**Hand-over note: visit to the plateau grid operator's line maintenance department**

They keep power lines running between 3,000 and 5,000 m. Spares and instruments go up on foot or by chartered helicopter. They want their own unmanned helicopter to carry a load to a tower and to look along the line. They would take 20 a year for their depots, and their own fitters will look after them.

What they need:

- 80 kg of payload under the belly, hovering at 5,000 m at a take-off mass of 500 kg.
- 320 kg dry, and five hours in the air with that payload.
- 170 km/h between sites.
- Loads of 2.5 g, from gusts and firm landings on gravel.
- A controlled descent if the engine power stops.
- With the main blades off it must go into their trailers: 7.2 m long, 1.8 m between the wheel arches, 2.5 m under the door.
- Rain and strong sun. Panels near anything hot must not feed a fire.
- A 28 V supply, as their instruments use.
- Blades, panels and drive parts changed at the depot with hand tools.

What it must mate with:

- Their payload rack: four M8 screws in one row across the aircraft, 233 and 313 mm either side of the centreline.
- A camera turret under the chin: ball 340 mm across, four M6 on a 110 mm square. The camera isn't chosen yet, so we deliver an empty ball of that outline.

Money: they will sign if our build cost stays under 220,000 euros, with all bought equipment.

Our side: we have general machining, sheet metal, welding, printing and assembly. Our usual suppliers do castings, forgings, composites, plastics, rubber, extrusions, gears, heat treatment, springs, electronics and surface finishing.

---

**What 5,000 m asks of the rotor**

At 500 kg the rotor lifts 4.9 kN in air of 0.74 kg/m³. With a radius of 3.55 m the ideal hover power is 45 kW, or 64 kW at an efficiency of 0.7. At a radius of 3 m it would be 76 kW. Batteries lose at once: five hours at 45 kW is 225 kWh, about 900 kg of cells. I take a turbocharged 85 kW petrol engine, which keeps its power in thin air.

Two coaxial rotors would save the tail, but they need about a tenth of their diameter between them. That puts the upper hub near 2.8 m, over the trailer's door. So it is one main rotor at 2.13 m and a tail rotor. Their discs overlap by about 255 mm in plan, which shortens the boom.

The rotor turns at 580 rpm. The tip runs at 216 m/s, and at 263 m/s on the advancing side at 170 km/h, about Mach 0.82 up there.

**Engine low, gearbox high**

An engine in line with the gearbox would sit at 1,425 mm and need a separate clutch. I put it behind the mast at a height of 940 mm, and a one-to-one belt brings the power up. Eight ribs rated at 96 kW carry 74 kW, 83 at peak. An idler on a self-locking 3,000 N actuator tightens the belt and so serves as the clutch. Two sprag freewheels of 325 N m sit in the upper pulley, because one is short of the 350 N m peak. They let the rotors run on when the engine stops.

One bevel pair of 11 and 43 teeth drives the mast with 1,150 N m, 1,300 at peak. Straight case-hardened teeth are chosen over ground spiral ones for cost. The mast is 42CrMo4. At the groove below its hub spline, 40.4 mm outside and 26 inside, peak torque gives 121 MPa. Bending and the notch come on top, so its fatigue must be calculated.

**A head that trims an off-centre load**

With the payload the centre of gravity lies an estimated 30 to 70 mm behind the mast, without it up to 230 if 30 kg of fuel stays aboard. A two-blade teetering rotor would have to tilt by about 12 degrees for that (230 over some 1,100 mm), and the cyclic has 8. Three blades on flap hinges 72 mm out add a moment of their own, and the estimate falls to 5.5 degrees.

Each blade pulls an estimated 53 kN at its flap hinge. Two needle bearings in a steel link share it on a 35 mm hardened pin. The 48 kN at the blade root goes through two 12 mm fitted bolts in double shear: 106 MPa. Taking those out removes the blade for the trailer.

At rest a floating ring under the hub holds the blades level, their centre plane 105 mm above the tail disc. In flight the ring moves aside and a blade can flap to 5 degrees below level, yet a straight one meets the tail disc at about 3.5, and one that sags under its own weight sooner. The flight computer must hold it above 2 degrees below level over the tail. If it fails, a blade hits the tail rotor, so the boom must grow by 350 mm, which parts the discs by 95 mm; the trim has to be worked out again.

**Blades from a straight extrusion**

Moulded laminate blades could be twisted and would hover better, but sixty a year need moulds and much hand work. The cost aim decides for an extruded 6061 spar with 0.5 mm bonded skins over foam. Thicker walls would not lower the pull stress: density × speed² × (R² − r²)/2 gives 59 MPa at radius 0.89 m for any wall. A steel rod in the nose balances the blade near its quarter chord and takes part of the pull.

**A frame that can be folded**

A laminate tub would be lighter. Two side beams of 2.5 mm sheet, folded and riveted to cross channels, need no moulds and can be repaired at a depot. A milled 10 mm deck of 7075 joins them and carries the gearbox on eight M8 screws. At 2.5 g the lift is 12.3 kN, 1.5 kN a screw before any moment from the rotor, which is still to be added.

The skins are vacuum-formed over one-sided plugs, which suits 20 sets a year: ASA for the nose, for the sun, and flame-retardant polycarbonate round the engine. Forming asks for open shapes with draft, so the flanks are split along the crown.

The skids stand 1,470 mm apart, as wide as the trailer sensibly allows. Their cross tubes are hardened steel and act as the springs. At 2.5 g, with a full tank and no payload, the rear one carries about 80 %, some 840 MPa in 48 x 1.6 mm tube; a yield strength above that must be specified.

**The tail**

Holding 1,150 N m at 3.885 m takes about 300 N. At the boom's root that is 750 N m, and a rolled cone of 1 mm sheet, 368 mm across, sees 7 MPa. Denting and buckling matter more than strength; their sum must include full pedal and 2.5 g.

A shaft in three rubber-cushioned bearings drives a bevel box of 17 to 13 teeth. Full pedal takes an estimated 75 N m at the tail rotor, so 98 at the shaft; the couplings are rated 160.

**Servos**

Each main blade may need 80 N m of pitch moment. On a 105 mm horn that is 760 N, and about the same at each of three servos when the blades pull alike, or 1,310 if one pulls against the others. They give 1,500 N. Their 35 mm each way covers 20 of collective and 15 of cyclic. The tail servo's 300 N becomes 870 N through a 160 to 55 mm lever, or 20 N m a blade; the need isn't worked out yet. The throttle has a 4 N m servo.

**Heat, hoses and wires**

The turbocharger and silencer lie under the belt. Turbine and silencer are lagged, and a stainless tray hangs between, 12 mm above the silencer's lagging and 24 mm below the belt.

Looms follow the beams, and the tail's cables run in saddles under the boom. The inlet duct and tank vent drain overboard. The 30 A generator covers a steady 26 A; a 14 Ah battery takes the peaks and keeps the servos alive without the engine.

**Assembly and service**

Beams and channels come first, then tank, landing gear, engine, and the deck with its gearbox. Belt, head and tail follow, then the skin and, last, the main blades. Doors, cowls and nose come off on M5 screws. The tail shaft draws out aft. For a new belt the tail coupling's spacer drops out, the rear pedestal is loosened, and keeper plate, heat shield and belt prop come away.

**Check against the brief**

- **Payload, 80 kg:** met by mass at 500 kg take-off (365 + 9 + 46 + 80), with reduced fuel; its brackets are to be tested at 2.5 g.
- **Dry mass, 320 kg:** missed. I estimate 365 kg, the price of metal where laminate would be lighter. Frame, boom and blades must go to laminate, which needs moulds and, round the engine, flame-retardant resin. They weigh only some 70 kg, so that may save about 20 kg; gearbox, landing gear and equipment must lose the other 25 kg, and a new weight list must show that they can.
- **Five hours with payload:** missed. With some 9 kg for oil and coolant, about 46 kg of fuel remains: 3.5 hours at an estimated 13 kg/h in cruise, but little over two in a hover, where 74 kW burns some 21. Five hours would leave about 61 kg of payload and an empty tank. The first 19 kg saved would be the missing fuel and the next 7 kg half an hour's reserve, if a flight confirms the 13 kg/h.
- **Hover at 5,000 m:** to be tested. The main rotor gets about 64 kW continuously, which is just what it needs, and the blades have no twist. Calculate their efficiency first: under 0.7, the laminate ones need twist.
- **170 km/h:** to be tested, once the cyclic is shown to suffice: without payload, trim takes 5.5 of its 8 degrees, and speed adds to that.
- **2.5 g:** to be tested on frame and landing gear.
- **Descent without power:** to be tested.
- **Trailer:** met, at 6.40 m long, 1.54 m wide and 2.19 m high (limits 7.2, 1.8 and 2.5); 6.75 m long with the longer boom.
- **Rain, sun and fire:** to be tested. In the sun the polycarbonate depends on its paint.
- **28 V:** missed in part. The supply is 28 V with about 4 A to spare, but the power board has no outlet for their instruments yet. It needs a plug fused at 3 A, led to the payload rack. Only 1 A is then left, so the generator's load must be measured with everything on.
- **Rack and turret:** met, screw for screw (M8 at 233 and 313 mm, M6 on 110 mm). The turret's plate is sized for the empty ball, so it must be checked again once the camera's weight is known.
- **Hand tools:** met by layout for blades, panels and belt, which is the long job. Pressed bearings and the main coupling need a puller. Pedestals and sump have dowel holes reamed with the deck, so their spares need a jig.
- **Cost:** not costed; the 220,000 euros stay open until all parts are priced. Extruded blades, formed skins, folded frame and straight teeth serve it; the change to laminate works against it and must be costed too.

The weak spots are the tail clearance, which rests on the flight computer, and the fatigue life of blades and hinges. A thrown blade can kill, so a rig must fatigue-test root and hinge and set the hours after which they are replaced. The belt's temperature also needs a ground run.

**Short boom, heavy frame**

The model that follows still has the short boom, the metal structure, the gearbox, landing gear and equipment at their full weight, and no instrument plug. The boom, the open sums, the fatigue test, the 2.5 g tests and the belt's ground run hold up its release for flight, the lighter structure, the plug and the remaining tests only delivery. Laminate parts, and all others that are made lighter, must pass the same tests.

design.py (build123d, millimetres) builds the pieces and their assembly, and ends with product, the parts list, where each made piece names the folder of its shop programs. Part 1 of 6:

FILE: design.py
"""AR500C unmanned plateau helicopter. The mast is the z axis, the nose points to -y, and +x is the aircraft's left."""

import functools
import math
from bisect import bisect
from contextlib import contextmanager
from itertools import accumulate
from types import SimpleNamespace as Sizes

from build123d import *


X, Y, Z = Vector(1, 0, 0), Vector(0, 1, 0), Vector(0, 0, 1)
SIDES = {"Left": 1, "Right": -1}
ON_BASE, UNDER_TOP = (Align.CENTER, Align.CENTER, Align.MIN), (Align.CENTER, Align.CENTER, Align.MAX)
PITCH = {3: 0.5, 4: 0.7, 5: 0.8, 6: 1, 8: 1.25, 10: 1.5, 12: 1.75, 14: 2}
CLEAR = {3: 3.4, 4: 4.5, 5: 5.5, 6: 6.6, 8: 9, 10: 11}
RIVET_D, RIVET_HOLE = 5, 5.2
KEYS = {4: (4, 2.5), 10: (8, 5), 12: (8, 5)}  # DIN 6885: width: height, depth in the shaft
TIGHT, SNUG = 0.03, 0.015  # bearing seats in aluminium, N7: over 60 across, and under
HOT = 0.05  # those of the main gearbox, which stay tight in its cooled oil of about 65 degrees; its ball bearings have C4 play
SPLINE = Sizes(module=1, angle=25, backlash=0.06, run_out=12)  # involute, centred on its tips

# Main axes
SHAFT_Z = 1425
HUB_Z = 2130
TAIL_Y, TAIL_HUB_X = 3885, 265


def sin(degrees):
    return math.sin(math.radians(degrees))


def cos(degrees):
    return math.cos(math.radians(degrees))


def at(point, way=Z, x=None):
    """A place whose z points along way."""
    return Plane(Vector(point), x_dir=x, z_dir=way).location


def bolt_circle(count, radius, z, way=Z, start=0):
    return [Rot(0, 0, start + 360 * k / count) * at((radius, 0, z), way) for k in range(count)]


def corners(w, l, z=0, way=Z):
    return [at((i * w / 2, j * l / 2, z), way) for i in (-1, 1) for j in (-1, 1)]


def lifted(places, by, frame=Location()):
    return [frame * p * Pos(0, 0, by) for p in places]


# ---------------------------------------------------------------- Features, for use inside BuildPart
def drill(places, d, depth, above=0):
    with Locations(*lifted(places, above)):
        Cylinder(d / 2, depth + above, align=UNDER_TOP, mode=Mode.SUBTRACT)


def tap(places, d, depth, above=0):
    """A blind thread, and the core hole three pitches deeper."""
    drill(places, d, depth, above)
    drill(places, round(d - PITCH[d] + 0.01, 1), depth + 3 * PITCH[d])


def rod(d, z0, z1, place=Location(), mode=Mode.ADD):
    with Locations(place * Pos(0, 0, z0)):
        Cylinder(d / 2, z1 - z0, align=ON_BASE, mode=mode)


def block(xs, ys, zs, mode=Mode.ADD):
    with Locations(tuple(sum(span) / 2 for span in (xs, ys, zs))):
        Box(*(abs(b - a) for a, b in (xs, ys, zs)), mode=mode)


def outline(points, radius=0):
    with BuildSketch() as sketch:
        with BuildLine():
            FilletPolyline(*points, radius=radius, close=True) if radius else Polyline(*points, close=True)
        make_face()
    return sketch.sketch


def slab(points, z0, z1, radius=0, plane=Plane.XY, mode=Mode.ADD):
    """A polygon with round corners, extruded from z0 to z1 over its plane."""
    extrude(plane.offset(z0).location * outline(points, radius), z1 - z0, dir=plane.z_dir, mode=mode)


def oblong(x0, x1, y0, y1):
    return [(x0, y0), (x1, y0), (x1, y1), (x0, y1)]


def contour(start, outside, inside=0, edge=0.5):
    """The half section of a turned piece. A step is (diameter, to z) or a cone (diameter, diameter, to z); square outer corners are chamfered by edge."""
    end = outside[-1][-1]

    def side(steps, out):
        points, z = [], start
        for *d, to in steps:
            points += [p for p in ((d[0] / 2, z), (d[-1] / 2, to)) if not points or math.dist(p, points[-1]) > 1e-6]
            z = to
        whole, cut = [(points[0][0] - 9 * out, start), *points, (points[-1][0] - 9 * out, end)], []
        for a, (r, z), b in zip(whole, points, whole[2:]):
            if r and edge and a[1] == z and b[0] == r and out * (r - a[0]) > edge:
                cut += [(r - out * edge, z), (r, z + edge)]
            elif r and edge and b[1] == z and a[0] == r and out * (r - b[0]) > edge:
                cut += [(r, z - edge), (r - out * edge, z)]
            else:
                cut.append((r, z))
        return cut
    return Sizes(start=start, end=end, outside=side(outside, 1), inside=side(inside if isinstance(inside, list) else [(inside, end)], -1))


def spin(points, place=Location(), mode=Mode.ADD):
    revolve(place * Plane.XZ.location * outline(points), Axis.Z.located(place), mode=mode)


def turned(section, place=Location()):
    spin([*section.outside, *section.inside[::-1]], place)


def turned_part(section):
    with BuildPart() as part:
        turned(section)
    return part.part


def fold(a, b, high, t, angle=90, plane=Plane.XY):
    """A flange along the edge a to b of a sheet that lies on plane, left of that edge. It bends up at a radius of 1.5 t; high is its height when square."""
    a, b, r = Vector(a), Vector(b), 1.5 * t
    with BuildSketch() as section:
        with BuildLine():
            arcs = [JernArc((0, z), (1, 0), r + t - z, angle) for z in (0, t)]
            leg = Vector(cos(angle), sin(angle)) * (high - r - t)
            Polyline(arcs[0] @ 1, arcs[0] @ 1 + leg, arcs[1] @ 1 + leg, arcs[1] @ 1)
            Line((0, 0), (0, t))
        make_face()
    across = Plane(plane.location * at(b, a - b, (b - a).cross(Z)))
    extrude(across.location * section.sketch, (b - a).length, dir=across.z_dir)


def keyseat(d, z, width, length, turn=0):
    with BuildSketch(Plane.YZ.offset(d / 2 - KEYS[width][1])) as seat:
        with Locations((0, z)):
            SlotOverall(length, width, rotation=90)
    extrude(Rot(0, 0, turn) * seat.sketch, KEYS[width][0], mode=Mode.SUBTRACT)


def keyway_top(d, width):
    return d / 2 + KEYS[width][0] - KEYS[width][1] + 0.3


def keyway(d, width, zs, sides=(1,), play=0):
    for s in sides:
        block((0, s * keyway_top(d, width)), (-(width + play) / 2, (width + play) / 2), zs, Mode.SUBTRACT)


def spline_sizes(d):
    """Of a spline that is d over its tips; bore is that of its hub before broaching."""
    m = SPLINE.module
    return Sizes(teeth=round(d / m) - 2, pitch=d - 2 * m, root=d - 4.5 * m, bore=d - 3.8 * m)


def spline_outline(d, hub=False):
    s, involute = spline_sizes(d), lambda a: math.tan(a) - a
    half = lambda on: (math.pi * SPLINE.module / 2 - SPLINE.backlash * (not hub)) / s.pitch + involute(math.radians(SPLINE.angle)) - involute(math.acos(s.pitch * cos(SPLINE.angle) / on))
    tooth = [(on / 2, side * half(on)) for side in (-1, 1) for on in (d, s.pitch, s.bore if hub else s.root)[::side]]
    return [(r * math.cos(a + 2 * math.pi * k / s.teeth), r * math.sin(a + 2 * math.pi * k / s.teeth)) for k in range(s.teeth) for r, a in tooth]


def mirrored(piece, plane=Plane.YZ):
    with BuildPart() as part:
        add(piece)
        mirror(about=plane, mode=Mode.REPLACE)
    return part.part


def half_thickness(share, chord, thick):
    """Of a NACA four-digit section, at that share of its chord."""
    return 5 * thick * chord * (0.2969 * share ** 0.5 - 0.126 * share - 0.3516 * share ** 2 + 0.2843 * share ** 3 - 0.1036 * share ** 4) + 0.6 * share


# ---------------------------------------------------------------- Skin
SKIN = 2  # depth of the panels' inner face
WALLS = {"nose": 1.4, "side": SKIN, "quarter": SKIN, "door": SKIN, "cowl": SKIN, "fairing": SKIN}
SEAM = 1.2
BOND, GLUE = 0.1, 0.05  # paste and film adhesive
TRIM = 0.5  # room for a trimmed edge
RIDGE = 3  # draft along the crown
# y, half width, keel, crease, crown, fullness above and below the crease, lean of the flank above and below it
POD = [(-1895, 14, 810, 822, 834, 2, 2, 0, 0), (-1888, 47, 780, 824, 866, 2, 2.1, 0.02, 0), (-1865, 89, 742, 830, 912, 2.05, 2.4, 0.08, 0.02),
       (-1810, 136, 700, 843, 980, 2.1, 2.9, 0.2, 0.05), (-1715, 187, 652, 864, 1074, 2.2, 3.6, 0.32, 0.09), (-1570, 250, 594, 898, 1198, 2.3, 4.4, 0.4, 0.13),
       (-1300, 348, 522, 958, 1388, 2.4, 5.8, 0.43, 0.14), (-1020, 419, 494, 1014, 1538, 2.4, 7, 0.43, 0.11), (-680, 468, 484, 1064, 1664, 2.4, 8, 0.41, 0.06),
       (-350, 486, 480, 1096, 1712, 2.45, 8.5, 0.37, 0.03), (-50, 484, 488, 1112, 1718, 2.45, 9, 0.32, 0.01), (250, 466, 510, 1129, 1703, 2.35, 9, 0.25, 0),
       (450, 432, 556, 1152, 1684, 2.2, 8.2, 0.18, 0), (660, 368, 668, 1196, 1657, 2.1, 6.2, 0.1, 0), (900, 288, 860, 1272, 1618, 2.1, 3.9, 0.02, 0),
       (1130, 222, 1068, 1336, 1582, 2.05, 2.5, 0, 0), (1270, 196, 1164, 1366, 1566, 2, 2.05, 0, 0), (1350, 187, 1186, 1375, 1562, 2, 2, 0, 0),
       (1420, 184, 1192, 1377, 1561, 2, 2, 0, 0)]
# z, front, rear, half width
FAIRING = [(1500, -560, 800, 214), (1600, -510, 640, 204), (1690, -440, 470, 194), (1740, -370, 360, 186), (1790, -300, 290, 178),
           (1850, -225, 228, 168), (1885, -182, 198, 160), (1915, -146, 172, 148)]
FAIRING_TOP = 1895
POD_END = 1350
# Lines of the side view, (y, z)
CHIN_EDGE = [(-1940, 752), (-1800, 744), (-1660, 732), (-1590, 708), (-1520, 664), (-1385, 612), (-1230, 580), (-1050, 574), (-700, 588), (-300, 590)]
BAY_EDGE = [(-420, 590), (0, 590), (260, 602), (450, 652), (640, 775), (925, 962), (1130, 1100), (1250, 1150), (1400, 1170)]
NOSE_SEAM = [(-330, 500), (-436, 868), (-545, 1240), (-640, 1560), (-700, 1760)]
DOOR_SILL, DOOR_HEAD, DOOR_REAR = (868, 890), 1560, 240
QUARTER_SEAM = 470  # the flank is two panels, parted where it turns in behind
COWL_SEAM = [(DOOR_REAR, 1160), (QUARTER_SEAM, 1170), (620, 1178), (940, 1205), (POD_END, 1335)]
LOUVRES = [((375, 1243), (500, 1408)), ((500, 1243), (612, 1392)), ((622, 1243), (722, 1376)), ((745, 1243), (828, 1358))]
LOUVRE_W = 22
VENT = [(915, 1440), (1010, 1550), (1175, 1532), (1225, 1478)]
INLET = [(-1240, 1435, 1552, 58, 98), (-846, 1452, 1552, 76, 116)]  # y, floor, eaves, half width at floor and eaves
INLET_ROUND, INLET_ARCH, DUCT_WALL = 42, 40, 3
INLET_DRAIN = Vector(0, -1000, 1445)
# Cowl screws: y, z, their panel, the panel that carries the nut plate, and the way to it
LATCHES = [(-390, 644, "nose", "side", Y), (-440, 820, "nose", "side", Y), (-466, 912, "nose", "door", Y), (-508, 1050, "nose", "door", Y), (-564, 1240, "nose", "door", Y),
           (-612, 1404, "nose", "door", Y), (-665, 1582, "nose", "fairing", Y), (-390, 888, "door", "side", -Z), (186, 970, "door", "side", Y),
           (222, 1185, "door", "cowl", Y), (222, 1394, "door", "cowl", Y), (560, 1192, "cowl", "quarter", -Z), (940, 1223, "cowl", "quarter", -Z),
           (1240, 1318, "cowl", "quarter", -Z), (728, 1585, "cowl", "fairing", -Y), (486, 760, "quarter", "side", -Y), (486, 1060, "quarter", "side", -Y)]
NUT_PLATE = (-11, 44, 10, 6)  # from, to, half width, thickness
NUT_BEVEL, TIGHT_FROM = (10, 11), 1200  # length and angle of the bevel; the station behind which it is needed
# Posts from the frame to the skin: y, z, their panel, what they stand on
POSTS = {"Upper": (-1120, 925, "nose", "beam"), "Lower": (-1120, 700, "nose", "beam"), "Engine": (320, 1258, "cowl", "beam"), "Waist": (965, 1262, "cowl", "beam"),
         "Bay": (905, 1150, "quarter", "beam"), "Upper tail": (1325, 1400, "cowl", "cheek"), "Lower tail": (1325, 1312, "quarter", "cheek")}
# Ties that join left and right panel under the crown, and the rubber strip that closes that seam
CROWN_TIES = {"Crown": (-615, "fairing"), "Back": (680, "fairing")}
CROWN_TIE, CROWN_SCREW_X = (64, 24, 14), 20
SEAM_SEAL, SEAM_SEAL_Y = (16, 2), (765, 1335)
POST_D = {"beam": 20, "cheek": 14}
LAMP_AT, LAMP_STEM = (-295, 792), 10


def flank(w, high, n, lean, count=10):
    """Points (x, height) at even steps from a section's widest line to its crown or keel."""
    turns = [k * math.pi / 1200 for k in range(601)]
    fine = [((1 - lean * (r := math.sin(t) ** (2 / n))) * abs(math.cos(t)) ** (2 / n) * (t < turns[-1]), r) for t in turns]
    ridge = math.tan(math.radians(RIDGE)) * w / abs(high)
    fine = [Vector(w * u, high * r * (1 - ridge * u)) for u, r in fine]
    run = [0, *accumulate((b - a).length for a, b in zip(fine, fine[1:]))]
    spots = [(bisect(run, s := run[-1] * k / count) - 1, s) for k in range(1, count)]
    return [fine[0], *(fine[i] + (fine[i + 1] - fine[i]) * ((s - run[i]) / (run[i + 1] - run[i])) for i, s in spots), fine[-1]]


def faired(rows, between=2):
    """More rows, on smooth curves through the given ones."""
    steps = [math.hypot(b[0] - a[0], max(abs(v - u) for u, v in zip(a[1:], b[1:]))) for a, b in zip(rows, rows[1:])]
    rates = [[(v - u) / h for u, v in zip(a, b)] for a, b, h in zip(rows, rows[1:], steps)]
    slopes = [rates[0], *([(p * k + q * h) / (h + k) for p, q in zip(a, b)] for a, b, h, k in zip(rates, rates[1:], steps, steps[1:])), rates[-1]]
    return [*([(1 + 2 * t) * (1 - t) ** 2 * a + t * (1 - t) ** 2 * h * p + t * t * (3 - 2 * t) * b + t * t * (t - 1) * h * q
               for a, b, p, q in zip(rows[k], rows[k + 1], slopes[k], slopes[k + 1])]
              for k, h in enumerate(steps) for t in (i / between for i in range(between))), rows[-1]]


def sunk(grid, depth):
    """A net of points on the left half of a body, moved in along its normals."""
    def normal(i, j):
        ring, flip = grid[i], lambda p: Vector(-p.X, p.Y, p.Z)
        before, after = ring[j - 1] if j else flip(ring[1]), ring[j + 1] if j + 1 < len(ring) else flip(ring[-2])
        along = sum(((grid[k + 1][j] - grid[k][j]).normalized() for k in (i - 1, i) if 0 <= k < len(grid) - 1), Vector())
        return along.cross((after - ring[j]).normalized() + (ring[j] - before).normalized()).normalized()
    return [[p - normal(i, j) * depth for j, p in enumerate(ring)] for i, ring in enumerate(grid)]


def across(half):
    """A spline through points that run from the left side to the middle plane, and on through their mirror images."""
    points = [*half, *(Vector(-p.X, p.Y, p.Z) for p in half[-2::-1])]
    return Edge.make_spline(points, parameters=list(range(len(points))))


@functools.cache
def pod(depth=0):
    """The pod's body, so far under its outer face."""
    grid = sunk([[Vector(p.X, y, crease + p.Y) for p in [*flank(w, keel - crease, below, tuck)[::-1], *flank(w, crown - crease, above, lean)[1:]]]
                 for y, w, keel, crease, crown, above, below, lean, tuck in faired(POD)], depth)
    for k in (0, -1):
        grid[k] = [Vector(p.X, grid[k][10].Y, p.Z) for p in grid[k]]
    return Solid.make_loft([Wire([across(ring[10:]), across(ring[10::-1])]) for ring in grid])


def outer(name):
    """The body under a panel's outer face."""
    return pod(SKIN - WALLS[name])


@functools.cache
def fairing(depth=0):
    """The mast fairing's body: egg-shaped sections, widest at the mast."""
    turns = [k * math.pi / 12 for k in range(13)]
    reach = lambda c, front, rear: c * (rear - front) / 2 + c * c * (rear + front) / 2
    grid = sunk([[Vector(w * math.sin(t), reach(math.cos(t), front, rear), z) for t in turns] for z, front, rear, w in FAIRING], depth)
    for k in (0, -1):
        grid[k] = [Vector(p.X, p.Y, FAIRING[k][0] + depth / 5) for p in grid[k]]
    rings = [[*ring, *(Vector(-p.X, p.Y, p.Z) for p in ring[-2:0:-1])] for ring in grid]
    return Solid.make_loft([Wire([Edge.make_spline(ring, periodic=True, parameters=list(range(len(ring) + 1)))]) for ring in rings])


@functools.cache
def on_skin(y, z):
    """The point of the left flank at (y, z), and its normal."""
    return max(pod().find_intersection_points(Axis((0, y, z), (1, 0, 0))), key=lambda hit: hit[0].X)


@functools.cache
def crown_place(x, y):
    point, normal = max(pod().find_intersection_points(Axis((x, y, 0), (0, 0, 1))), key=lambda hit: hit[0].Z)
    return at(point, normal, X - normal * normal.X)


def crown_at(x, y):
    return crown_place(x, y).position.Z


@functools.cache
def panel_outline(name, side=1):
    """A panel as seen from the side, less half a seam all round."""
    foot, sill, head, high = NOSE_SEAM[0], NOSE_SEAM[1], NOSE_SEAM[3], NOSE_SEAM[-1][1]
    door = [sill, (DOOR_REAR - 50, DOOR_SILL[1]), COWL_SEAM[0]]
    saddle = [(DOOR_REAR, DOOR_HEAD), (700, DOOR_HEAD), (780, high)]
    with BuildSketch(Plane.YZ) as sketch:
        with BuildLine():
            if name == "nose":
                Polyline(foot, *NOSE_SEAM[1:], (CHIN_EDGE[0][0], high), (CHIN_EDGE[0][0], foot[1]), close=True)
            elif name == "side":
                Polyline(sill, foot, (QUARTER_SEAM, foot[1]), *COWL_SEAM[1::-1])
                FilletPolyline(*door, radius=70)
            elif name == "quarter":
                Polyline((POD_END, foot[1]), (QUARTER_SEAM, foot[1]), *COWL_SEAM[1:], close=True)
            elif name == "door":
                FilletPolyline(*door, radius=70)
                Polyline(COWL_SEAM[0], saddle[0], head, NOSE_SEAM[2], sill)
            elif name == "cowl":
                Polyline(saddle[0], *COWL_SEAM, (POD_END, high), saddle[-1])
                FilletPolyline(*saddle, radius=20)
            else:
                FilletPolyline(head, *saddle[1:], radius=20)
                Polyline(saddle[-1], (saddle[-1][0], FAIRING_TOP), (NOSE_SEAM[-1][0], FAIRING_TOP), NOSE_SEAM[-1], head)
        make_face()
        offset(amount=-SEAM / 2, kind=Kind.INTERSECTION)
        if edge := {"nose": CHIN_EDGE, "side": BAY_EDGE, "quarter": BAY_EDGE}.get(name):
            with BuildLine():
                Spline(*edge)
                Polyline(edge[-1], (edge[-1][0], 0), (edge[0][0], 0), edge[0])
            make_face(mode=Mode.SUBTRACT)
        if name == "nose" and side < 0:
            with Locations((PITOT_SLOT_Y, PITOT.Z)):
                SlotOverall(90, 24, mode=Mode.SUBTRACT)
        if name == "cowl":
            for a, b in LOUVRES:
                SlotCenterPoint(((a[0] + b[0]) / 2, (a[1] + b[1]) / 2), b, LOUVRE_W, mode=Mode.SUBTRACT)
            with BuildLine():
                FilletPolyline(*VENT, radius=11, close=True)
            make_face(mode=Mode.SUBTRACT)
    return sketch.sketch


def skin_place(y, z, side=1, toward=Y):
    """A place on the skin, z outward and x along it."""
    point, normal = (Vector(side * v.X, v.Y, v.Z) for v in on_skin(y, z))
    return at(point, normal, toward - normal * toward.dot(normal))


@functools.cache
def latch(y, z, toward):
    """A nut plate lies on the skin's inside with its bonded end. Gives its normal, its depth, and the height of its screw's seat."""
    a, b, half, _ = NUT_PLATE
    under = Plane(skin_place(y, z, 1, toward))
    feet = [max((hit[0] for hit in pod(SKIN).find_intersection_points(Axis(under.from_local_coords(p), under.z_dir))), key=under.z_dir.dot) for p in oblong(a, b, -half, half)]
    normal = max(((feet[1] - p).cross(feet[2] - feet[1]).normalized() for p in feet[::3]), key=lambda n: min((p - feet[1]).dot(n) for p in feet))
    return normal, (feet[1] - under.origin).dot(normal), 4.75 * sin(normal.get_angle(under.z_dir))


def latch_places(y, z, side, toward):
    """Of the nut plate, and of its screw."""
    normal, *levels = latch(y, z, toward)
    normal = Vector(side * normal.X, normal.Y, normal.Z)
    return [at(skin_place(y, z, side).position + normal * level, normal, toward - normal * toward.dot(normal)) for level in levels]


def cowl_screws(name, side=1):
    places = [*(latch_places(y, z, side, toward)[1] for y, z, of, _, toward in LATCHES if of == name), *(skin_place(y, z, side) for y, z, of, _ in POSTS.values() if of == name),
              *(crown_place(side * CROWN_SCREW_X, y) for y, of in CROWN_TIES.values() if of == name)]
    return lifted(places, WALLS[name] - SKIN)


@functools.cache
def panel(name):
    """A panel cut from the left half of the skin."""
    with BuildPart() as part:
        extrude(panel_outline(name).moved(Pos(TRIM, 0, 0)), 600, dir=X)
        add(pod().fuse(fairing()) if name == "fairing" else outer(name), mode=Mode.INTERSECT)
        add(pod(SKIN), mode=Mode.SUBTRACT)
        if name == "fairing":
            add(fairing(SKIN), mode=Mode.SUBTRACT)
            drill([lead_hole(housing) for housing in ("Crown puck", "Beacon hood")], 8, 60)
        if name == "side":
            drill([skin_place(*LAMP_AT)], LAMP_STEM + 0.2, 2 * SKIN, 2)
        else:
            drill(cowl_screws(name), CLEAR[5], 2 * SKIN, 2)
        add(part.solid().fix(), mode=Mode.REPLACE)
    return part.part


def inlet_section(y, floor, eaves, narrow, wide, wall=0):
    points = [(-narrow - wall, floor - wall), (narrow + wall, floor - wall), (wide + wall, eaves + wall / 2), (-wide - wall, eaves + wall / 2)]
    with BuildSketch(Plane.XZ.offset(-y)) as sketch:
        with BuildLine():
            Polyline(points[3], *points[:3])
            ThreePointArc(points[2], (0, eaves + INLET_ARCH + wall), points[3])
        make_face()
        fillet(sketch.vertices(), INLET_ROUND + wall)
    return sketch.sketch.face()


@functools.cache
def inlet_rim():
    """Where the inlet's floor, walls and roof run out into the forehead, seen from above."""
    rails = [[p for edge in inlet_section(*row).outer_wire().order_edges() for p in edge.positions([0, 0.5] if edge.geom_type == GeomType.LINE else [0, 0.25, 0.5, 0.75])] for row in INLET]
    rim = [min((hit[0] for hit in pod(SKIN).find_intersection_points(Axis(a, b - a))), key=lambda p: p.Y) for a, b in zip(*rails)]
    with BuildSketch() as sketch:
        with BuildLine():
            Spline(*((p.X, p.Y) for p in rim), periodic=True)
        make_face()
    return sketch.sketch


def make_nose():
    """One moulding, which comes off forward."""
    with BuildPart() as part:
        extrude(panel_outline("nose").moved(Pos(-600, 0, 0)), 1200, dir=X)
        add(outer("nose"), mode=Mode.INTERSECT)
        add(pod(SKIN), mode=Mode.SUBTRACT)
        extrude(Face(panel_outline("nose", -1).face().inner_wires()[0]), 600, dir=-X, mode=Mode.SUBTRACT)
        extrude(inlet_rim().moved(Pos(0, 0, DECK_Z)), 400, dir=Z, mode=Mode.SUBTRACT)
        drill(cowl_screws("nose") + cowl_screws("nose", -1), CLEAR[5], 2 * SKIN, 2)
        add(part.solid().fix(), mode=Mode.REPLACE)
    return part.part


def make_left_side():
    return panel("side")


def make_right_side():
    return mirrored(panel("side"))


def make_left_quarter():
    return panel("quarter")


def make_right_quarter():
    return mirrored(panel("quarter"))


def make_left_door():
    return panel("door")


def make_right_door():
    return mirrored(panel("door"))


def make_left_cowl():
    return panel("cowl")


def make_right_cowl():
    return mirrored(panel("cowl"))


def make_left_fairing():
    return panel("fairing")


def make_right_fairing():
    return mirrored(panel("fairing"))


def make_inlet_duct():
    """A rounded scoop behind the forehead's opening, which widens toward the coolers."""
    with BuildPart() as part:
        for wall, mode in ((DUCT_WALL, Mode.ADD), (0, Mode.SUBTRACT)):
            loft([inlet_section(*row, wall) for row in INLET], ruled=True, mode=mode)
        drill([Pos(INLET_DRAIN)], 8.4, 20, 20)
        add(pod(SKIN + BOND), mode=Mode.INTERSECT)
    return part.part


def make_nut_plate():
    a, b, half, t = NUT_PLATE
    with BuildPart() as part:
        slab(oblong(a, b, -half, half), -t, 0, 2)
        drill([Pos()], 5, t)
    return part.part


def make_bevelled_nut_plate():
    """Its bonded end follows the tight curve of the pod's tail."""
    (a, b, half, t), (long, angle) = NUT_PLATE, NUT_BEVEL
    with BuildPart() as part:
        slab([(a, -t), (b + long, -t), (b + long, -long * sin(angle) / cos(angle)), (b, 0), (a, 0)], -half, half, plane=Plane.XZ)
        drill([Pos()], 5, t)
    return part.part


def post_sizes(which):
    """A cowl post stands square on the frame; its end lies against the skin. Gives its foot, length and slant."""
    y, z, _, on = POSTS[which]
    (point, normal), x = on_skin(y, z), BEAM_OUT if on == "beam" else CHEEK_X + CHEEK_T / 2
    end = point - normal * (SKIN + BOND)
    return Vector(x, end.Y, end.Z), end.X - x, normal.get_angle(X)


def post_feet(on):
    return {which: post_sizes(which)[0] for which in POSTS if POSTS[which][3] == on}


def cowl_post(which):
    _, length, slant = post_sizes(which)
    end = Pos(0, 0, length) * Rot(0, slant, 0)
    with BuildPart() as part:
        rod(POST_D[POSTS[which][3]], 0, length + 20)
        split(bisect_by=Plane(end), keep=Keep.BOTTOM)
        tap([end], 5, 11)
        tap([at((0, 0, 0), -Z)], 6, 16)
    return part.part


def make_upper_cowl_post():
    return cowl_post("Upper")


def make_lower_cowl_post():
    return cowl_post("Lower")


def make_engine_cowl_post():
    return cowl_post("Engine")


def make_waist_cowl_post():
    return cowl_post("Waist")


def make_bay_cowl_post():
    return cowl_post("Bay")


def make_upper_tail_cowl_post():
    return cowl_post("Upper tail")


def make_lower_tail_cowl_post():
    return cowl_post("Lower tail")


def tie_inserts(which):
    return lifted([crown_place(s * CROWN_SCREW_X, CROWN_TIES[which][0]) for s in (-1, 1)], -SKIN - 2 * BOND)


def crown_tie(which):
    (long, wide, deep), own = CROWN_TIE, crown_place(0, CROWN_TIES[which][0]).inverse()
    with BuildPart() as part:
        slab(oblong(-long / 2, long / 2, -wide / 2, wide / 2), -deep, 1, 6)
        add(own * pod(SKIN + BOND), mode=Mode.INTERSECT)
        Box(SEAM_SEAL[0] + 2, 2 * wide, 9, mode=Mode.SUBTRACT)
        drill(lifted(tie_inserts(which), 0, own), 6, deep, 1)
    return part.part


def make_crown_tie():
    return crown_tie("Crown")


def make_back_tie():
    return crown_tie("Back")


def make_seam_seal():
    (front, rear), (wide, t) = SEAM_SEAL_Y, SEAM_SEAL
    with BuildPart() as part:
        block((-wide / 2, wide / 2), (front, rear), (min(crown_at(0, front), crown_at(0, rear)) - 20, FAIRING_TOP))
        add(pod(SKIN + GLUE), mode=Mode.INTERSECT)
        add(pod(SKIN + t), mode=Mode.SUBTRACT)
    return part.part


BEAM_X, BEAM_T = 230, 2.5
BEAM_OUT = BEAM_X + BEAM_T
DECK_Z, DECK_T = 1300, 10
DECK_FRONT, DECK_WAIST, DECK_REAR = -310, 1010, 1342
KEEL_Z, KEEL_LEG, KEEL_T, KEEL_Y = 590, 60, 4, (-1200, 615)
KEEL_BOLT_X = 268
BEAM = [(-1460, 755), (-1230, 612), (-1080, 545), (60, 545), (60, 592), (620, 592), (DECK_WAIST, 1215), (DECK_WAIST, DECK_Z + 10), (-704, DECK_Z + 10), (-1460, 835)]
ENGINE_WINDOWS = {1: [(95, 652), (575, 652), (880, 1140), (880, 1230), (95, 1230)],
                  -1: [(150, 652), (575, 652), (880, 1140), (880, 1265), (630, 1265), (590, 1230), (95, 1230), (95, 1010), (218, 1010), (218, 705), (150, 705)]}  # round idler and oil tank
# The flat diagonals between the windows rise toward the mast, so that nose, store and tank pull on them in flight
BEAM_WINDOWS = [[(-630, 770), (-420, 1190), (-630, 1190)], [(-600, 690), (-380, 690), (-380, 1130)],
                [(-280, 750), (-280, 1230), (-90, 1230)], [(-250, 690), (-70, 690), (-70, 1140)], [(-1060, 860), (-750, 860), (-750, 1200), (-1060, 1010)],
                oblong(-1070, -750, 680, 765)]
FLANGE, RIVET_LINE = 30, 19
LIP_RELIEF = 6  # flat between a channel's flanges and its front lip
# Channels between the beams: (y, z) of their start, slope, length, thickness, rivets a side
CHANNELS = {"Nose frame": ((-1150, 598), 90, 188, 2, 2), "Shelf": ((-1455, 790), 0, 735, 2, 5), "Front frame": ((-680, 660), 90, 630, 1.5, 4),
            "Tank floor": ((-665, 602), 0, 692, 2, 4), "Middle frame": ((-670, 1228), 6, 350, 2, 3), "Firewall": ((60, 602), 90, 686, 0.5, 4)}
KEEL_RIVET_Y = (-1100, -930, -760, 120, 270, 430, 585)
RIVET_Z = CHANNELS["Tank floor"][0][1] + RIVET_LINE
FORMERS, FORMER_T, FORMER_SCREW_Z = {"Front": -330, "Rear": -20}, 1.2, (720, 975, 1240)
SIDE_TABS = [(684, 714), (726, 760), (772, 808), (820, 858)]  # heights of the formers' tabs
DECK_SCREW_Y = (*range(-280, 250, 35), 340, 460, 580, 700, 820, 900, 980)  # close where the rotor's lift enters the beams
CLINCH_HOLE = 6.4
CHEEK_X, CHEEK_T, CHEEK_SCREW_Y, CHEEK_SCREW_Z = 110, 10, (930, 1120, 1300), (1335, 1445)
TIE_W, TIE_T, TIE_END, TIE_SCREW_Y = 20, 12, 14, (1200, 1230)
BULKHEAD_D, BULKHEAD_T = 346, 10
TRAY_Z, TRAY_T, TRAY_Y = 532, 1.2, (-1080, 60)
# Bought units on four screws: what carries them, their place on it, size, screw, grams, name in the catalogue
UNITS = {"Battery": ("Shelf", (0, 90), (260, 170, 170), 6, 13400, "sealed lead-acid aircraft battery 24 V 14 Ah"),
         "Flight computer": ("Shelf", (115, 385), (180, 140, 90), 5, 2800, "flight control computer 28 V 30 W, RS422"),
         "Inertial unit": ("Shelf", (-115, 385), (130, 120, 100), 5, 2200, "inertial and satellite navigation unit 28 V 18 W"),
         "Radio": ("Shelf", (115, 590), (170, 120, 60), 5, 1800, "C-band and UHF data link 28 V 60 W"),
         "Starter contactor": ("Shelf", (0, 240), (110, 60, 55), 5, 450, "starter contactor 28 V with 150 A fuse"),
         "Oil cooler": ("Middle frame", (-87, 62), (150, 96, 320), 5, 2300, "two-circuit oil cooler 150 x 250 with two shrouded fans 28 V 30 W"),
         "Intercooler": ("Middle frame", (77, 62), (170, 96, 320), 5, 2500, "charge air cooler 170 x 250 with two shrouded fans 28 V 30 W"),
         "Gear oil pump": ("Middle frame", (135, 230), (60, 130, 50), 5, 800, "electric oil pump 28 V 30 W, 4 l/min"),
         "Servo controller": ("Deck", (0, -250), (220, 100, 90), 5, 2600, "six-channel brushless servo controller with two supply inputs 28 V 15 A"),
         "Engine controller": ("Deck", (150, 440), (110, 150, 45), 5, 900, "two-lane engine management unit 28 V 40 W"),
         "Oil tank": ("Right beam", (-137, 865), (150, 260, 95), 5, 1700, "dry sump oil tank 3 l"),  # its oil stands no higher than the engine's output shaft
         "Coolant tank": ("Left beam", (45, 1165), (80, 150, 70), 5, 350, "coolant expansion tank 0.7 l with 1.2 bar pressure cap"),  # the circuit's highest point, behind the left door
         "Fuel valve": ("Belly tray", (0, -222), (50, 60, 48), 5, 300, "latching electric fuel shut-off valve 28 V 10 W"),
         "Left fuel pump": ("Belly tray", (90, -110), (60, 130, 50), 5, 700, "electric fuel pump 28 V 50 W"),
         "Right fuel pump": ("Belly tray", (-90, -110), (60, 130, 50), 5, 700, "electric fuel pump 28 V 50 W")}
FAN_D, FAN_DEEP, FAN_Z, DUCT_SCREW_Z = 120, 38, (133, 257), (88, 298)  # on the coolers
BOARD, BOARD_AT, BOARD_LIFT = (220, 100, 1.6), (-103, 590), 10
BOARD_HOLES = [(x, y) for x in (-104, 0, 104) for y in (-44, 44)]
BOARD_COVER, LEAD_SLOT = (230, 110, 50, 2), (20, 10)  # length, width, height, wall
# The board's upright plugs: place, and the fuse before each in amperes
TERMINALS = {"Battery": (-100, 0, 0), "Generator": (-84, -39, 40), "Servos A": (-84, 39, 20), "Servos B": (-56, -39, 20), "Computer A": (-32, -36, 2), "Computer B": (28, -36, 2),
             "Inertial unit": (-16, -36, 2), "Pitot": (14, -36, 3), "Radio": (-60, 36, 4), "Fans": (-46, 36, 7.5), "Cooler fans": (-32, 36, 7.5), "Gear oil pump": (-16, 36, 3),
             "Lamps": (14, 36, 1), "Ignition A": (44, 36, 3), "Left pump": (58, 36, 4), "Ignition B": (76, 36, 3), "Right pump": (90, 36, 4),
             "Stop switch": (60, -36, 1), "Stop contact": (76, -36, 0)}
STOP_AT, BREAKER_AT, PITOT_HOLE = (-170, 250), (170, 250), (-185, 170)  # on the shelf
TANK, TANK_Y, TANK_R, TANK_WALL = (440, 600, 590), -308, 50, 3.5  # 145 litres
TANK_PAD, TANK_PAD_Z = (80, 120, BEAM_X - TANK[0] / 2), (800, 1070)
JOIST, JOIST_Y, JOIST_RIVET_X = (448, 20, 12), (-520, -380, -236, -96), (-212, -190, 190, 212)
FILLER_Y, FILLER_D, FILLER_HIGH, SENDER_Y, RETURN_Y = -200, 60, 110, 78, 200
FUELLING_AT, VENT_AT = (170, -450), (-70, 42)  # in the belly tray
STRAP_X, STRAP_W, STRAP_T, STRAP_FOOT = 120, 30, 0.8, 32
BALL_AT, BALL_D, NECK_D, BALL_WALL = Vector(0, -1635, 503), 340, 206, 5
TURRET_PLATE_T, TURRET_BOLTS = 6, 110
PITOT, PITOT_D, PITOT_SLOT_Y, PITOT_ROOT = Vector(-208, -1913, 776), 14, -1625, -1410


def carrier(name):
    """The place of a channel, of the underside of the deck or tray, or of a beam's inside, and its thickness."""
    if name in CHANNELS:
        (y, z), slope, _, t, _ = CHANNELS[name]
        return Pos(0, y, z) * Rot(slope, 0, 0), t
    return {"Deck": (Pos(0, 0, DECK_Z - DECK_T), DECK_T), "Belly tray": (Pos(0, 0, TRAY_Z), TRAY_T),
            **{f"{side} beam": (at((s * BEAM_X, 0, 0), X * s, Y * s), BEAM_T) for side, s in SIDES.items()}}[name]


def channel_rivets(name):
    """Stations along a channel's flange."""
    length, _, count = CHANNELS[name][2:]
    first = 85 if name in ("Nose frame", "Firewall") else 25
    return [first + (length - 25 - first) * k / (count - 1) for k in range(count)]


def unit_feet(name):
    _, (x, y), (w, l, _), *_ = UNITS[name]
    return lifted(corners(w - 20, l - 20, 0, -Z), 0, Pos(x, y, 0))


def duct_screws(name):
    """In the outer front edge of a cooler."""
    _, (x, _), (w, l, _), *_ = UNITS[name]
    return [at((math.copysign(w / 2 - 7, x), -l / 2, z), -Y) for z in DUCT_SCREW_Z if "cooler" in name]


def unit_place(name):
    frame, t = carrier(UNITS[name][0])
    return frame * Pos(*UNITS[name][1], t)


def duct_flange_screws():
    return [p for name in ("Oil cooler", "Intercooler") for p in lifted(duct_screws(name), DUCT_WALL, unit_place(name))]


def make_cooler_duct():
    """Leads the inlet's air, and its rain, to both cores; their fans draw it through."""
    heads = [p.position for p in duct_flange_screws()]
    face, (wide, high) = Plane(sum(heads, Vector()) / 4, X, axis_of(duct_flange_screws()[0])), (296, 242)
    with BuildPart() as part:
        with BuildSketch(face):
            RectangleRounded(wide + 28, high + 10, 6)
        extrude(amount=-DUCT_WALL)
        for wall, mode in ((0, Mode.ADD), (2, Mode.SUBTRACT)):
            ends = [inlet_section(*INLET[-1], DUCT_WALL - wall).moved(Pos(0, SEAM, 0)),
                    (face.location * outline(oblong(wall - wide / 2, wide / 2 - wall, wall - high / 2, high / 2 - wall), 14 - wall)).face()]
            loft(ends, ruled=True, mode=mode)
        extrude(ends[1], DUCT_WALL, dir=-face.z_dir, mode=Mode.SUBTRACT)
        drill(duct_flange_screws(), CLEAR[5], DUCT_WALL)
    return part.part


def drill_for_units(name):
    for unit, (on, _, _, screw, *_) in UNITS.items():
        if on == name:
            drill(unit_feet(unit), CLEAR[screw], carrier(name)[1])


def beam_rivets(side):
    """(y, z, what lies inside the beam, what lies outside it) for each rivet, by the piece that it holds."""
    rows = {name: [(*tuple((carrier(name)[0] * Pos(0, s, RIVET_LINE)).position)[1:], carrier(name)[1], KEEL_T * (name == "Tank floor")) for s in channel_rivets(name)]
            for name in CHANNELS}
    rows["Keel"] = [(y, RIVET_Z, 0, KEEL_T) for y in KEEL_RIVET_Y]
    rows["Belly tray"] = [(y, TRAY_Z + 34, 0, TRAY_T) for y in (-1030, -560, -270, 20)]
    return rows


def former_screws():
    """(y, z) of the screws by which a side shell and its half of the fairing come off."""
    return [(y - RIVET_LINE + FORMER_T / 2, z) for y in FORMERS.values() for z in FORMER_SCREW_Z]


def beam(side):
    """Drawn as the right beam, whose flanges fold toward +x."""
    sheet = Plane.YZ.offset(-BEAM_OUT)
    spot = lambda y, z: at((-BEAM_OUT, y, z), -X)
    with BuildPart() as part:
        slab(BEAM, 0, BEAM_T, plane=sheet)
        for k in (5, 8):
            fold(BEAM[k], BEAM[k + 1], FLANGE, BEAM_T, plane=sheet)
        for window in (ENGINE_WINDOWS[side], *BEAM_WINDOWS):
            slab(window, 0, BEAM_T, 20, sheet, Mode.SUBTRACT)
        slab(oblong(CROSS_TUBE_Y[0] - 30, CROSS_TUBE_Y[0] + 30, 500, KEEL_Z), 0, BEAM_T, 20, sheet, Mode.SUBTRACT)
        drill([spot(y, z) for row in beam_rivets(side).values() for y, z, *_ in row], RIVET_HOLE, BEAM_T)
        drill([spot(y, z) for y, z in former_screws()], CLINCH_HOLE, BEAM_T)
        drill([spot(y, DECK_Z - DECK_T / 2) for y in DECK_SCREW_Y], CLEAR[5], BEAM_T)
        drill([spot(foot.Y, foot.Z) for foot in post_feet("beam").values()], CLEAR[6], BEAM_T)
        tank = "Coolant tank" if side > 0 else "Oil tank"
        drill([spot(foot.position.Y, foot.position.Z) for foot in lifted(unit_feet(tank), 0, carrier(UNITS[tank][0])[0])], CLEAR[5], BEAM_T)
    return part.part


def make_left_beam():
    return mirrored(beam(1))


def make_right_beam():
    return beam(-1)


def keel_bolts():
    """y of each screw through a keel's foot, by what it holds."""
    return {"clamp": [y + s * CLAMP_BOLT for y in CROSS_TUBE_Y for s in (-1, 1)], "store": [STORE_Y - 18, STORE_Y + 18],
            "radiator": [RADIATOR_Y - 16, RADIATOR_Y + 16], "engine": BEARER_Y}


def keel(side):
    floor = [y for y, *_ in beam_rivets(1)["Tank floor"]]
    with BuildPart() as part:
        block((0, KEEL_LEG), KEEL_Y, (0, KEEL_T))
        block((0, KEEL_T), KEEL_Y, (0, KEEL_LEG))
        drill([at((0, y, RIVET_Z - KEEL_Z), -X) for y in (*KEEL_RIVET_Y, *floor)], RIVET_HOLE, KEEL_T)
        for what, stations in keel_bolts().items():
            drill([Pos(KEEL_BOLT_X - BEAM_OUT, y, KEEL_T) for y in stations], CLEAR[10 if what == "engine" else 8], KEEL_T)
        drill([Pos(KEEL_BOLT_X - BEAM_OUT, y, KEEL_T) for s, y in BELLY_RODS.values() if s == side], CLEAR[8], KEEL_T)
    return part.part


def make_left_keel():
    return keel(1)


def make_right_keel():
    return mirrored(keel(-1))


def channel(name, holes=(), windows=(), lip=False):
    length, t = CHANNELS[name][2:4]
    half = BEAM_X - 2.5 * t
    with BuildPart() as part:
        block((-half, half), (0, length), (0, t))
        fold((half, 0), (half, length), FLANGE, t)
        fold((-half, length), (-half, 0), FLANGE, t)
        if lip:
            block((-half, half), (-LIP_RELIEF, 0), (0, t))
            fold((-half, -LIP_RELIEF), (half, -LIP_RELIEF), FLANGE, t)
        drill([at((s * BEAM_X, y, RIVET_LINE), X * s) for y in channel_rivets(name) for s in (-1, 1)], RIVET_HOLE, t)
        for x, y, d in holes:
            drill([Pos(x, y, t)], d, t)
        for window in windows:
            slab(window, 0, t, 30, mode=Mode.SUBTRACT)
        drill_for_units(name)
    return part.part


def pitot_screws():
    return [Pos(PITOT.X + 15, PITOT_ROOT - y, 0) for y in (8, 28)]


def strap_screws():
    return [Pos(s * STRAP_X, TANK_Y + e * (TANK[1] / 2 + STRAP_FOOT - 11), 0) for s in (-1, 1) for e in (-1, 1)]


def make_nose_frame():
    return channel("Nose frame")


def make_shelf():
    """Its front lip carries battery and turret across to the beams."""
    y0 = CHANNELS["Shelf"][0][0]
    return channel("Shelf", [*((BOARD_AT[0] + x, BOARD_AT[1] + y, CLEAR[3]) for x, y in BOARD_HOLES), (*PITOT_HOLE, 20), (*STOP_AT, 10.5), (*BREAKER_AT, 10.5),
                             *((BOARD_AT[0], BOARD_AT[1] + p.position.Y, CLEAR[5]) for p in board_cover_screws()),
                             *((p.position.X, p.position.Y - y0, CLEAR[4]) for p in pitot_screws())], lip=True)


def make_front_frame():
    return channel("Front frame", windows=[oblong(-160, 160, 50, 290), oblong(-160, 160, 340, 560)])


def make_tank_floor():
    y0 = CHANNELS["Tank floor"][0][0]
    return channel("Tank floor", [(0, TANK_Y - y0, 60), *((p.position.X, p.position.Y - y0, CLEAR[6]) for p in strap_screws()),
                                  *((x, y - y0, RIVET_HOLE) for x in JOIST_RIVET_X for y in JOIST_Y)],
                   [oblong(-80, 80, 70, 280), oblong(-80, 80, 430, 640)])


def make_tank_joist():
    with BuildPart() as part:
        Box(*JOIST, align=UNDER_TOP)
        drill([Pos(x, 0, 0) for x in JOIST_RIVET_X], RIVET_HOLE, JOIST[2])
    return part.part


def make_middle_frame():
    return channel("Middle frame", [(0, 163, FILLER_D + 30)])


def make_firewall():
    return channel("Firewall")


def gearbox_feet():
    """The gear case's twelve lower screws: every third holds only the sump, the others pass through the deck."""
    places = bolt_circle(12, CASE_BOLT_R, 0, -Z, 15)
    return [p for k, p in enumerate(places) if k % 3 != 1], places[1::3]


def deck_screws():
    """Screws from below, by what they hold."""
    under = lambda points: [at((x, y, 0), -Z) for x, y in points]
    return {"gearbox": (8, gearbox_feet()[0]), "pedestal": (10, under((s * PEDESTAL_BOLT_X, y) for y in PEDESTAL_Y for s in (-1, 1))),
            "cheek": (6, under((s * CHEEK_X, y) for y in CHEEK_SCREW_Y for s in (-1, 1))), "jack": (8, under((x, y) for x in JACK_BOLT_X for y in JACK_BOLT_Y))}

def deck_dowels():
    """They line up gearbox and clutch shaft; the gearbox's pair takes the rotor's torque."""
    return {"gearbox": bolt_circle(2, SUMP_DOWEL_R, 0, -Z), "pedestal": [at((s * PEDESTAL_PIN_X, y, 0), -Z) for y in PEDESTAL_Y for s in (-1, 1)]}


def bulkhead_screws():
    return [at((s * x, DECK_REAR, z), Y) for s in (-1, 1) for x, z in [(60, DECK_Z - DECK_T / 2), *((CHEEK_X, z) for z in CHEEK_SCREW_Z)]]


def make_deck():
    half = [(BEAM_X, DECK_FRONT), (BEAM_X, DECK_WAIST), (130, DECK_REAR)]
    middle = [(205, 190, 350), (80, 375, 595), (205, 650, 795), (80, 845, 1065), (85, 1090, 1312), (80, -285, -170)]
    beside = [(100, 205, 530, 605), (125, 205, -285, -120), (115, 205, 125, 172)]
    single = [(128, 205, 820, 1000), (-205, -128, 925, 1000), (-205, -105, 375, 505), (118, 182, 390, 490)]
    windows = [*(oblong(-x, x, a, b) for x, a, b in middle), *(oblong(s * u, s * v, a, b) for u, v, a, b in beside for s in (-1, 1)), *(oblong(*sizes) for sizes in single)]
    with BuildPart() as part:
        slab([*half, *((-x, y) for x, y in half[::-1])], 0, DECK_T)
        rod(230, 0, DECK_T, mode=Mode.SUBTRACT)
        for window in windows:
            slab(window, 0, DECK_T, 20, mode=Mode.SUBTRACT)
        for size, places in deck_screws().values():
            drill(places, CLEAR[size], DECK_T)
        drill(gearbox_feet()[1], 16, DECK_T)
        drill(sum(deck_dowels().values(), []), DOWEL, DECK_T)
        drill_for_units("Deck")
        tap([at((s * BEAM_X, y, DECK_T / 2), X * s) for y in DECK_SCREW_Y for s in (-1, 1)], 5, 12)
        tap(lifted(bulkhead_screws()[::3], 0, Pos(0, 0, DECK_T - DECK_Z)), 6, 17)
    return part.part


def make_boom_cheek():
    top = COVER_FLANGE - DECK_Z
    with BuildPart() as part:
        slab([(900, 0), (DECK_REAR, 0), (DECK_REAR, 168), (1250, top), (1180, top), (900, 30)], -CHEEK_T / 2, CHEEK_T / 2, plane=Plane.YZ)
        slab([(980, 32), (1308, 32), (1308, 138), (1200, 166)], -CHEEK_T / 2, CHEEK_T / 2, 12, Plane.YZ, Mode.SUBTRACT)
        tap([at((0, y, 0), -Z) for y in CHEEK_SCREW_Y] + [at((0, DECK_REAR, z - DECK_Z), Y) for z in CHEEK_SCREW_Z] + [Pos(0, y, top) for y in TIE_SCREW_Y], 6, 17)
        drill([at((CHEEK_T / 2, foot.Y, foot.Z - DECK_Z), X) for foot in post_feet("cheek").values()], CLEAR[6], CHEEK_T)
    return part.part


def cover_screws():
    """Those that hold only the gearbox cover, and the two that take the boom ties too."""
    places = bolt_circle(12, CASE_BOLT_R, COVER_FLANGE, Z, 15)
    return [p for k, p in enumerate(places) if k not in (1, 4)], places[1:5:3]


def make_boom_tie():
    """Hangs the boom from the top of the gearbox; the deck takes the thrust."""
    stations = [round(y - cover_screws()[1][0].position.Y, 1) for y in TIE_SCREW_Y]
    with BuildPart() as part:
        block((-TIE_END, stations[-1] + TIE_END), (-TIE_W / 2, TIE_W / 2), (0, TIE_T))
        drill([Pos(0, 0, TIE_T)], 8.1, TIE_T)
        drill([Pos(x, 0, TIE_T) for x in stations], CLEAR[6], TIE_T)
    return part.part


def make_bulkhead():
    with BuildPart() as part:
        rod(BULKHEAD_D, 0, BULKHEAD_T)
        slab(oblong(-92, 92, -118, 62), 0, BULKHEAD_T, 40, mode=Mode.SUBTRACT)
        slab(oblong(-70, 70, 98, 130), 0, BULKHEAD_T, 15, mode=Mode.SUBTRACT)
        drill(bolt_circle(8, BOOM_BOLT_R, BULKHEAD_T, start=22.5), CLEAR[8], BULKHEAD_T)
        drill(bolt_circle(2, BOOM_BOLT_R, BULKHEAD_T), DOWEL, BULKHEAD_T)
        drill(lifted(bulkhead_screws(), BULKHEAD_T, along_boom(DECK_REAR, BOOM[0][1]).inverse()), CLEAR[6], BULKHEAD_T)
    return part.part


def former(y, top, tabs, holes=()):
    """A rib between beam and skin, in the middle of its own thickness at y = 0. The skin is bonded on its tabs."""
    sheet, root, bend = Plane.XZ.offset(-FORMER_T / 2), BEAM_OUT + 2.5 * FORMER_T, 2.5 * FORMER_T
    inside = lambda z, ahead=0: Vector(max(p.X for p, _ in pod(SKIN + BOND).find_intersection_points(Axis((0, y + FORMER_T / 2 - ahead, z), (1, 0, 0)))), z)
    with BuildPart() as part:
        extrude(section(pod(SKIN + BOND), Plane.XZ.offset(-y), mode=Mode.PRIVATE).moved(Pos(0, FORMER_T / 2 - y, 0)), FORMER_T, dir=-Y)
        slab([(root, 665), (500, 665), (500, top), (200, top), (200, 1560), (root, 1500)], 0, FORMER_T, plane=sheet, mode=Mode.INTERSECT)
        fold((root, 1265), (root, 665), FLANGE, FORMER_T, plane=sheet)
        slab(oblong(root - 10, root + 6, 1265, 1275), 0, FORMER_T, 2, sheet, Mode.SUBTRACT)
        for span in (*SIDE_TABS, *tabs):
            a, b = map(inside, span)
            along, out = (b - a).normalized(), (b - a).normalized().cross(Z)
            angle = math.ceil(10 * (90 - math.degrees(math.atan(min((inside(z, FLANGE) - inside(z)).dot(out) for z in span) / FLANGE)))) / 10
            a, b = (p - out * bend * math.tan(math.radians(angle / 2)) for p in (a, b))
            slab([tuple(a + along * u + out * v)[:2] for u, v in ((0, 0), (0, -3), (-3, -3), (-3, 20), *(((b - a).length + u, v) for u, v in ((3, 20), (3, -3), (0, -3), (0, 0))))],
                 0, FORMER_T, plane=sheet, mode=Mode.SUBTRACT)
            fold(a, b, FLANGE, FORMER_T, angle, sheet)
        for x, z, d in holes:
            drill([at((x, FORMER_T / 2, z), Y)], d, FORMER_T)
        drill([at((BEAM_OUT, FORMER_T / 2 - RIVET_LINE, z), -X) for z in FORMER_SCREW_Z], CLEAR[5], FORMER_T)
    return part.part


def make_front_former():
    return former(FORMERS["Front"], 1602, [(1563, 1592)], [(330, 780, 130), (352, 950, 160), (348, 1130, 150), (322, 1290, 100), (296, 1405, 60)])


def make_right_front_former():
    return mirrored(make_front_former())


def make_rear_former():
    """Without holes: it carries the firewall on to the skin."""
    return former(FORMERS["Rear"], 1636, [(1563, 1590), (1600, 1626)])


def make_right_rear_former():
    return mirrored(make_rear_former())


def make_belly_tray():
    half, (front, rear) = BEAM_OUT - 1.5 * TRAY_T, TRAY_Y
    with BuildPart() as part:
        block((-half, half), (front - 6, rear), (0, TRAY_T))
        fold((half, front), (half, rear), 54, TRAY_T)
        fold((-half, rear), (-half, front), 54, TRAY_T)
        fold((-half, front - 6), (half, front - 6), 150, TRAY_T, 26)
        for s in (-1, 1):
            block((s * (half - 6), s * (half + 10)), (CROSS_TUBE_Y[0] - 30, CROSS_TUBE_Y[0] + 30), (0, 60), Mode.SUBTRACT)
            drill([at((s * (BEAM_OUT + TRAY_T), y, z - TRAY_Z), X * s) for y, z, *_ in beam_rivets(s)["Belly tray"]], RIVET_HOLE, TRAY_T)
        drill_for_units("Belly tray")
        drill([Pos(*FUELLING_AT, TRAY_T)], 20.5, TRAY_T)
        drill([Pos(*VENT_AT, TRAY_T)], 20, TRAY_T)
    return part.part


def tank_body(inset=0):
    w, l, h = (size - 2 * inset for size in TANK)
    with BuildPart() as part:
        with Locations((0, 0, TANK[2] / 2)):
            Box(w, l, h)
        fillet(part.edges(), TANK_R - inset)
        rod(FILLER_D - 2 * inset, TANK[2] / 2, TANK[2] + FILLER_HIGH - inset, Pos(0, FILLER_Y, 0))
        fillet(part.edges().sort_by(Axis.Z)[-1], 8 - inset)
        fillet(part.edges().filter_by(GeomType.CIRCLE).sort_by_distance((0, FILLER_Y, TANK[2]))[0], 8 + inset)
    return part.part


def make_tank():
    with BuildPart() as part:
        add(tank_body())
        add(tank_body(TANK_WALL), mode=Mode.SUBTRACT)
        drill([Pos(0, FILLER_Y, TANK[2] + FILLER_HIGH)], 40, TANK_WALL)
        drill([at((0, 0, 0), -Z), *(Pos(0, y, TANK[2]) for y in (SENDER_Y, RETURN_Y))], 16, TANK_WALL)
    return part.part


def make_tank_pad():
    with BuildPart() as part:
        Box(*TANK_PAD, align=ON_BASE)
        fillet(part.edges().filter_by(Axis.Z), 10)
    return part.part


def make_tank_strap():
    y, h, t = TANK[1] / 2, TANK[2], STRAP_T
    with BuildPart() as part:
        with BuildSketch(Plane.YZ) as strip:
            half = [(y + t, h + t), (y + t, t), (y + STRAP_FOOT, t), (y + STRAP_FOOT, 0), (y, 0), (y, h)]
            Polygon(*half[::-1], *((-u, v) for u, v in half), align=None)
            for corner, radius in ((half[0], TANK_R + t), (half[5], TANK_R), (half[1], 3), (half[4], 3 + t)):
                fillet([v for v in strip.vertices() if math.dist((abs(v.X), v.Y), corner) < 0.01], radius)
        extrude(amount=STRAP_W / 2, both=True)
        drill([Pos(0, p.position.Y - TANK_Y, t) for p in strap_screws()[:2]], CLEAR[6], t)
    return part.part


def neck_top():
    return CHANNELS["Shelf"][0][1] - TURRET_PLATE_T - BALL_AT.Z


def ball_body(inset=0):
    with BuildPart() as part:
        rod(NECK_D - 2 * inset, 0, neck_top() - inset)
        fillet(part.edges().sort_by(Axis.Z)[-1], 10 - inset)
        Sphere(BALL_D / 2 - inset)
        fillet(part.edges().filter_by(GeomType.CIRCLE).filter_by(Plane.XY).sort_by(Axis.Z)[0], 4 + inset)
    return part.part


def make_turret_ball():
    with BuildPart() as part:
        add(ball_body())
        add(ball_body(BALL_WALL), mode=Mode.SUBTRACT)
        drill(corners(TURRET_BOLTS, TURRET_BOLTS, neck_top()), 7, BALL_WALL)
    return part.part


def make_turret_plate():
    feet = lifted(unit_feet("Battery"), 0, Pos(0, CHANNELS["Shelf"][0][0] - BALL_AT.Y, 0))
    with BuildPart() as part:
        slab([(-85, -95), (85, -95), (140, 170), (140, 365), (-140, 365), (-140, 170)], 0, TURRET_PLATE_T, 20)
        slab(oblong(-95, 95, 210, 335), 0, TURRET_PLATE_T, 20, mode=Mode.SUBTRACT)
        rod(100, 0, TURRET_PLATE_T, mode=Mode.SUBTRACT)
        drill(corners(TURRET_BOLTS, TURRET_BOLTS, 0, -Z) + feet, CLEAR[6], TURRET_PLATE_T)
    return part.part


def make_pitot_holder():
    top = CHANNELS["Shelf"][0][1] - PITOT.Z
    with BuildPart() as part:
        block((-12, 23), (-36, 0), (top - 25, top))
        drill([at((0, 0, 0), Y)], PITOT_D + 0.1, 36)
        tap(lifted(pitot_screws(), top, Pos(-PITOT.X, -PITOT_ROOT, 0)), 4, 12)
    return part.part


# ---------------------------------------------------------------- Landing gear
TRACK, SKID_Z, SKID_D, SKID_WALL, SKID_BEND = 1470, 27, 45, 4, 180
SKID_PATH = [(0, 655, 0), (0, -1270, 0), (0, -1378, 128)]
CROSS_TUBE_Y, CROSS_TUBE_Z, CROSS_TUBE_D, CROSS_TUBE_WALL, CROSS_TUBE_BEND = (-695, 355), 560, 48, 1.6, 200  # hardened steel, the gear's springs
LEG_SPLAY, LEG_START, LEG_BOLT = 14.5, 32, 95
SADDLE_D, SADDLE_BOLT = 2 * SKID_Z, 43
SADDLE = contour(-55, [(SADDLE_D, 55)], SKID_D + 0.3)
SOCKET = contour(14, [(56, 160)], CROSS_TUBE_D + 0.3)
BAND_AT, BAND_W = (66, 136), 10
SKID_CAP = contour(-20, [(SKID_D - 2 * SKID_WALL - 0.1, 0), (SKID_D, 3), (SKID_D, 30, 9)])
CLAMP_BOLT, CLAMP_W, CLAMP_GAP, CLAMP_CAP = 34, 40, 1, 31
LUG_Y, LUG_T, LUG_HIGH = (95, 150), 6, 100
STORE_Y, STORE_LONG = -840, 54
BELLY_RODS = {"Rod aerial": (-1, 415), "Whip aerial": (-1, 295), "Earthing wick": (1, 150)}  # keel, station
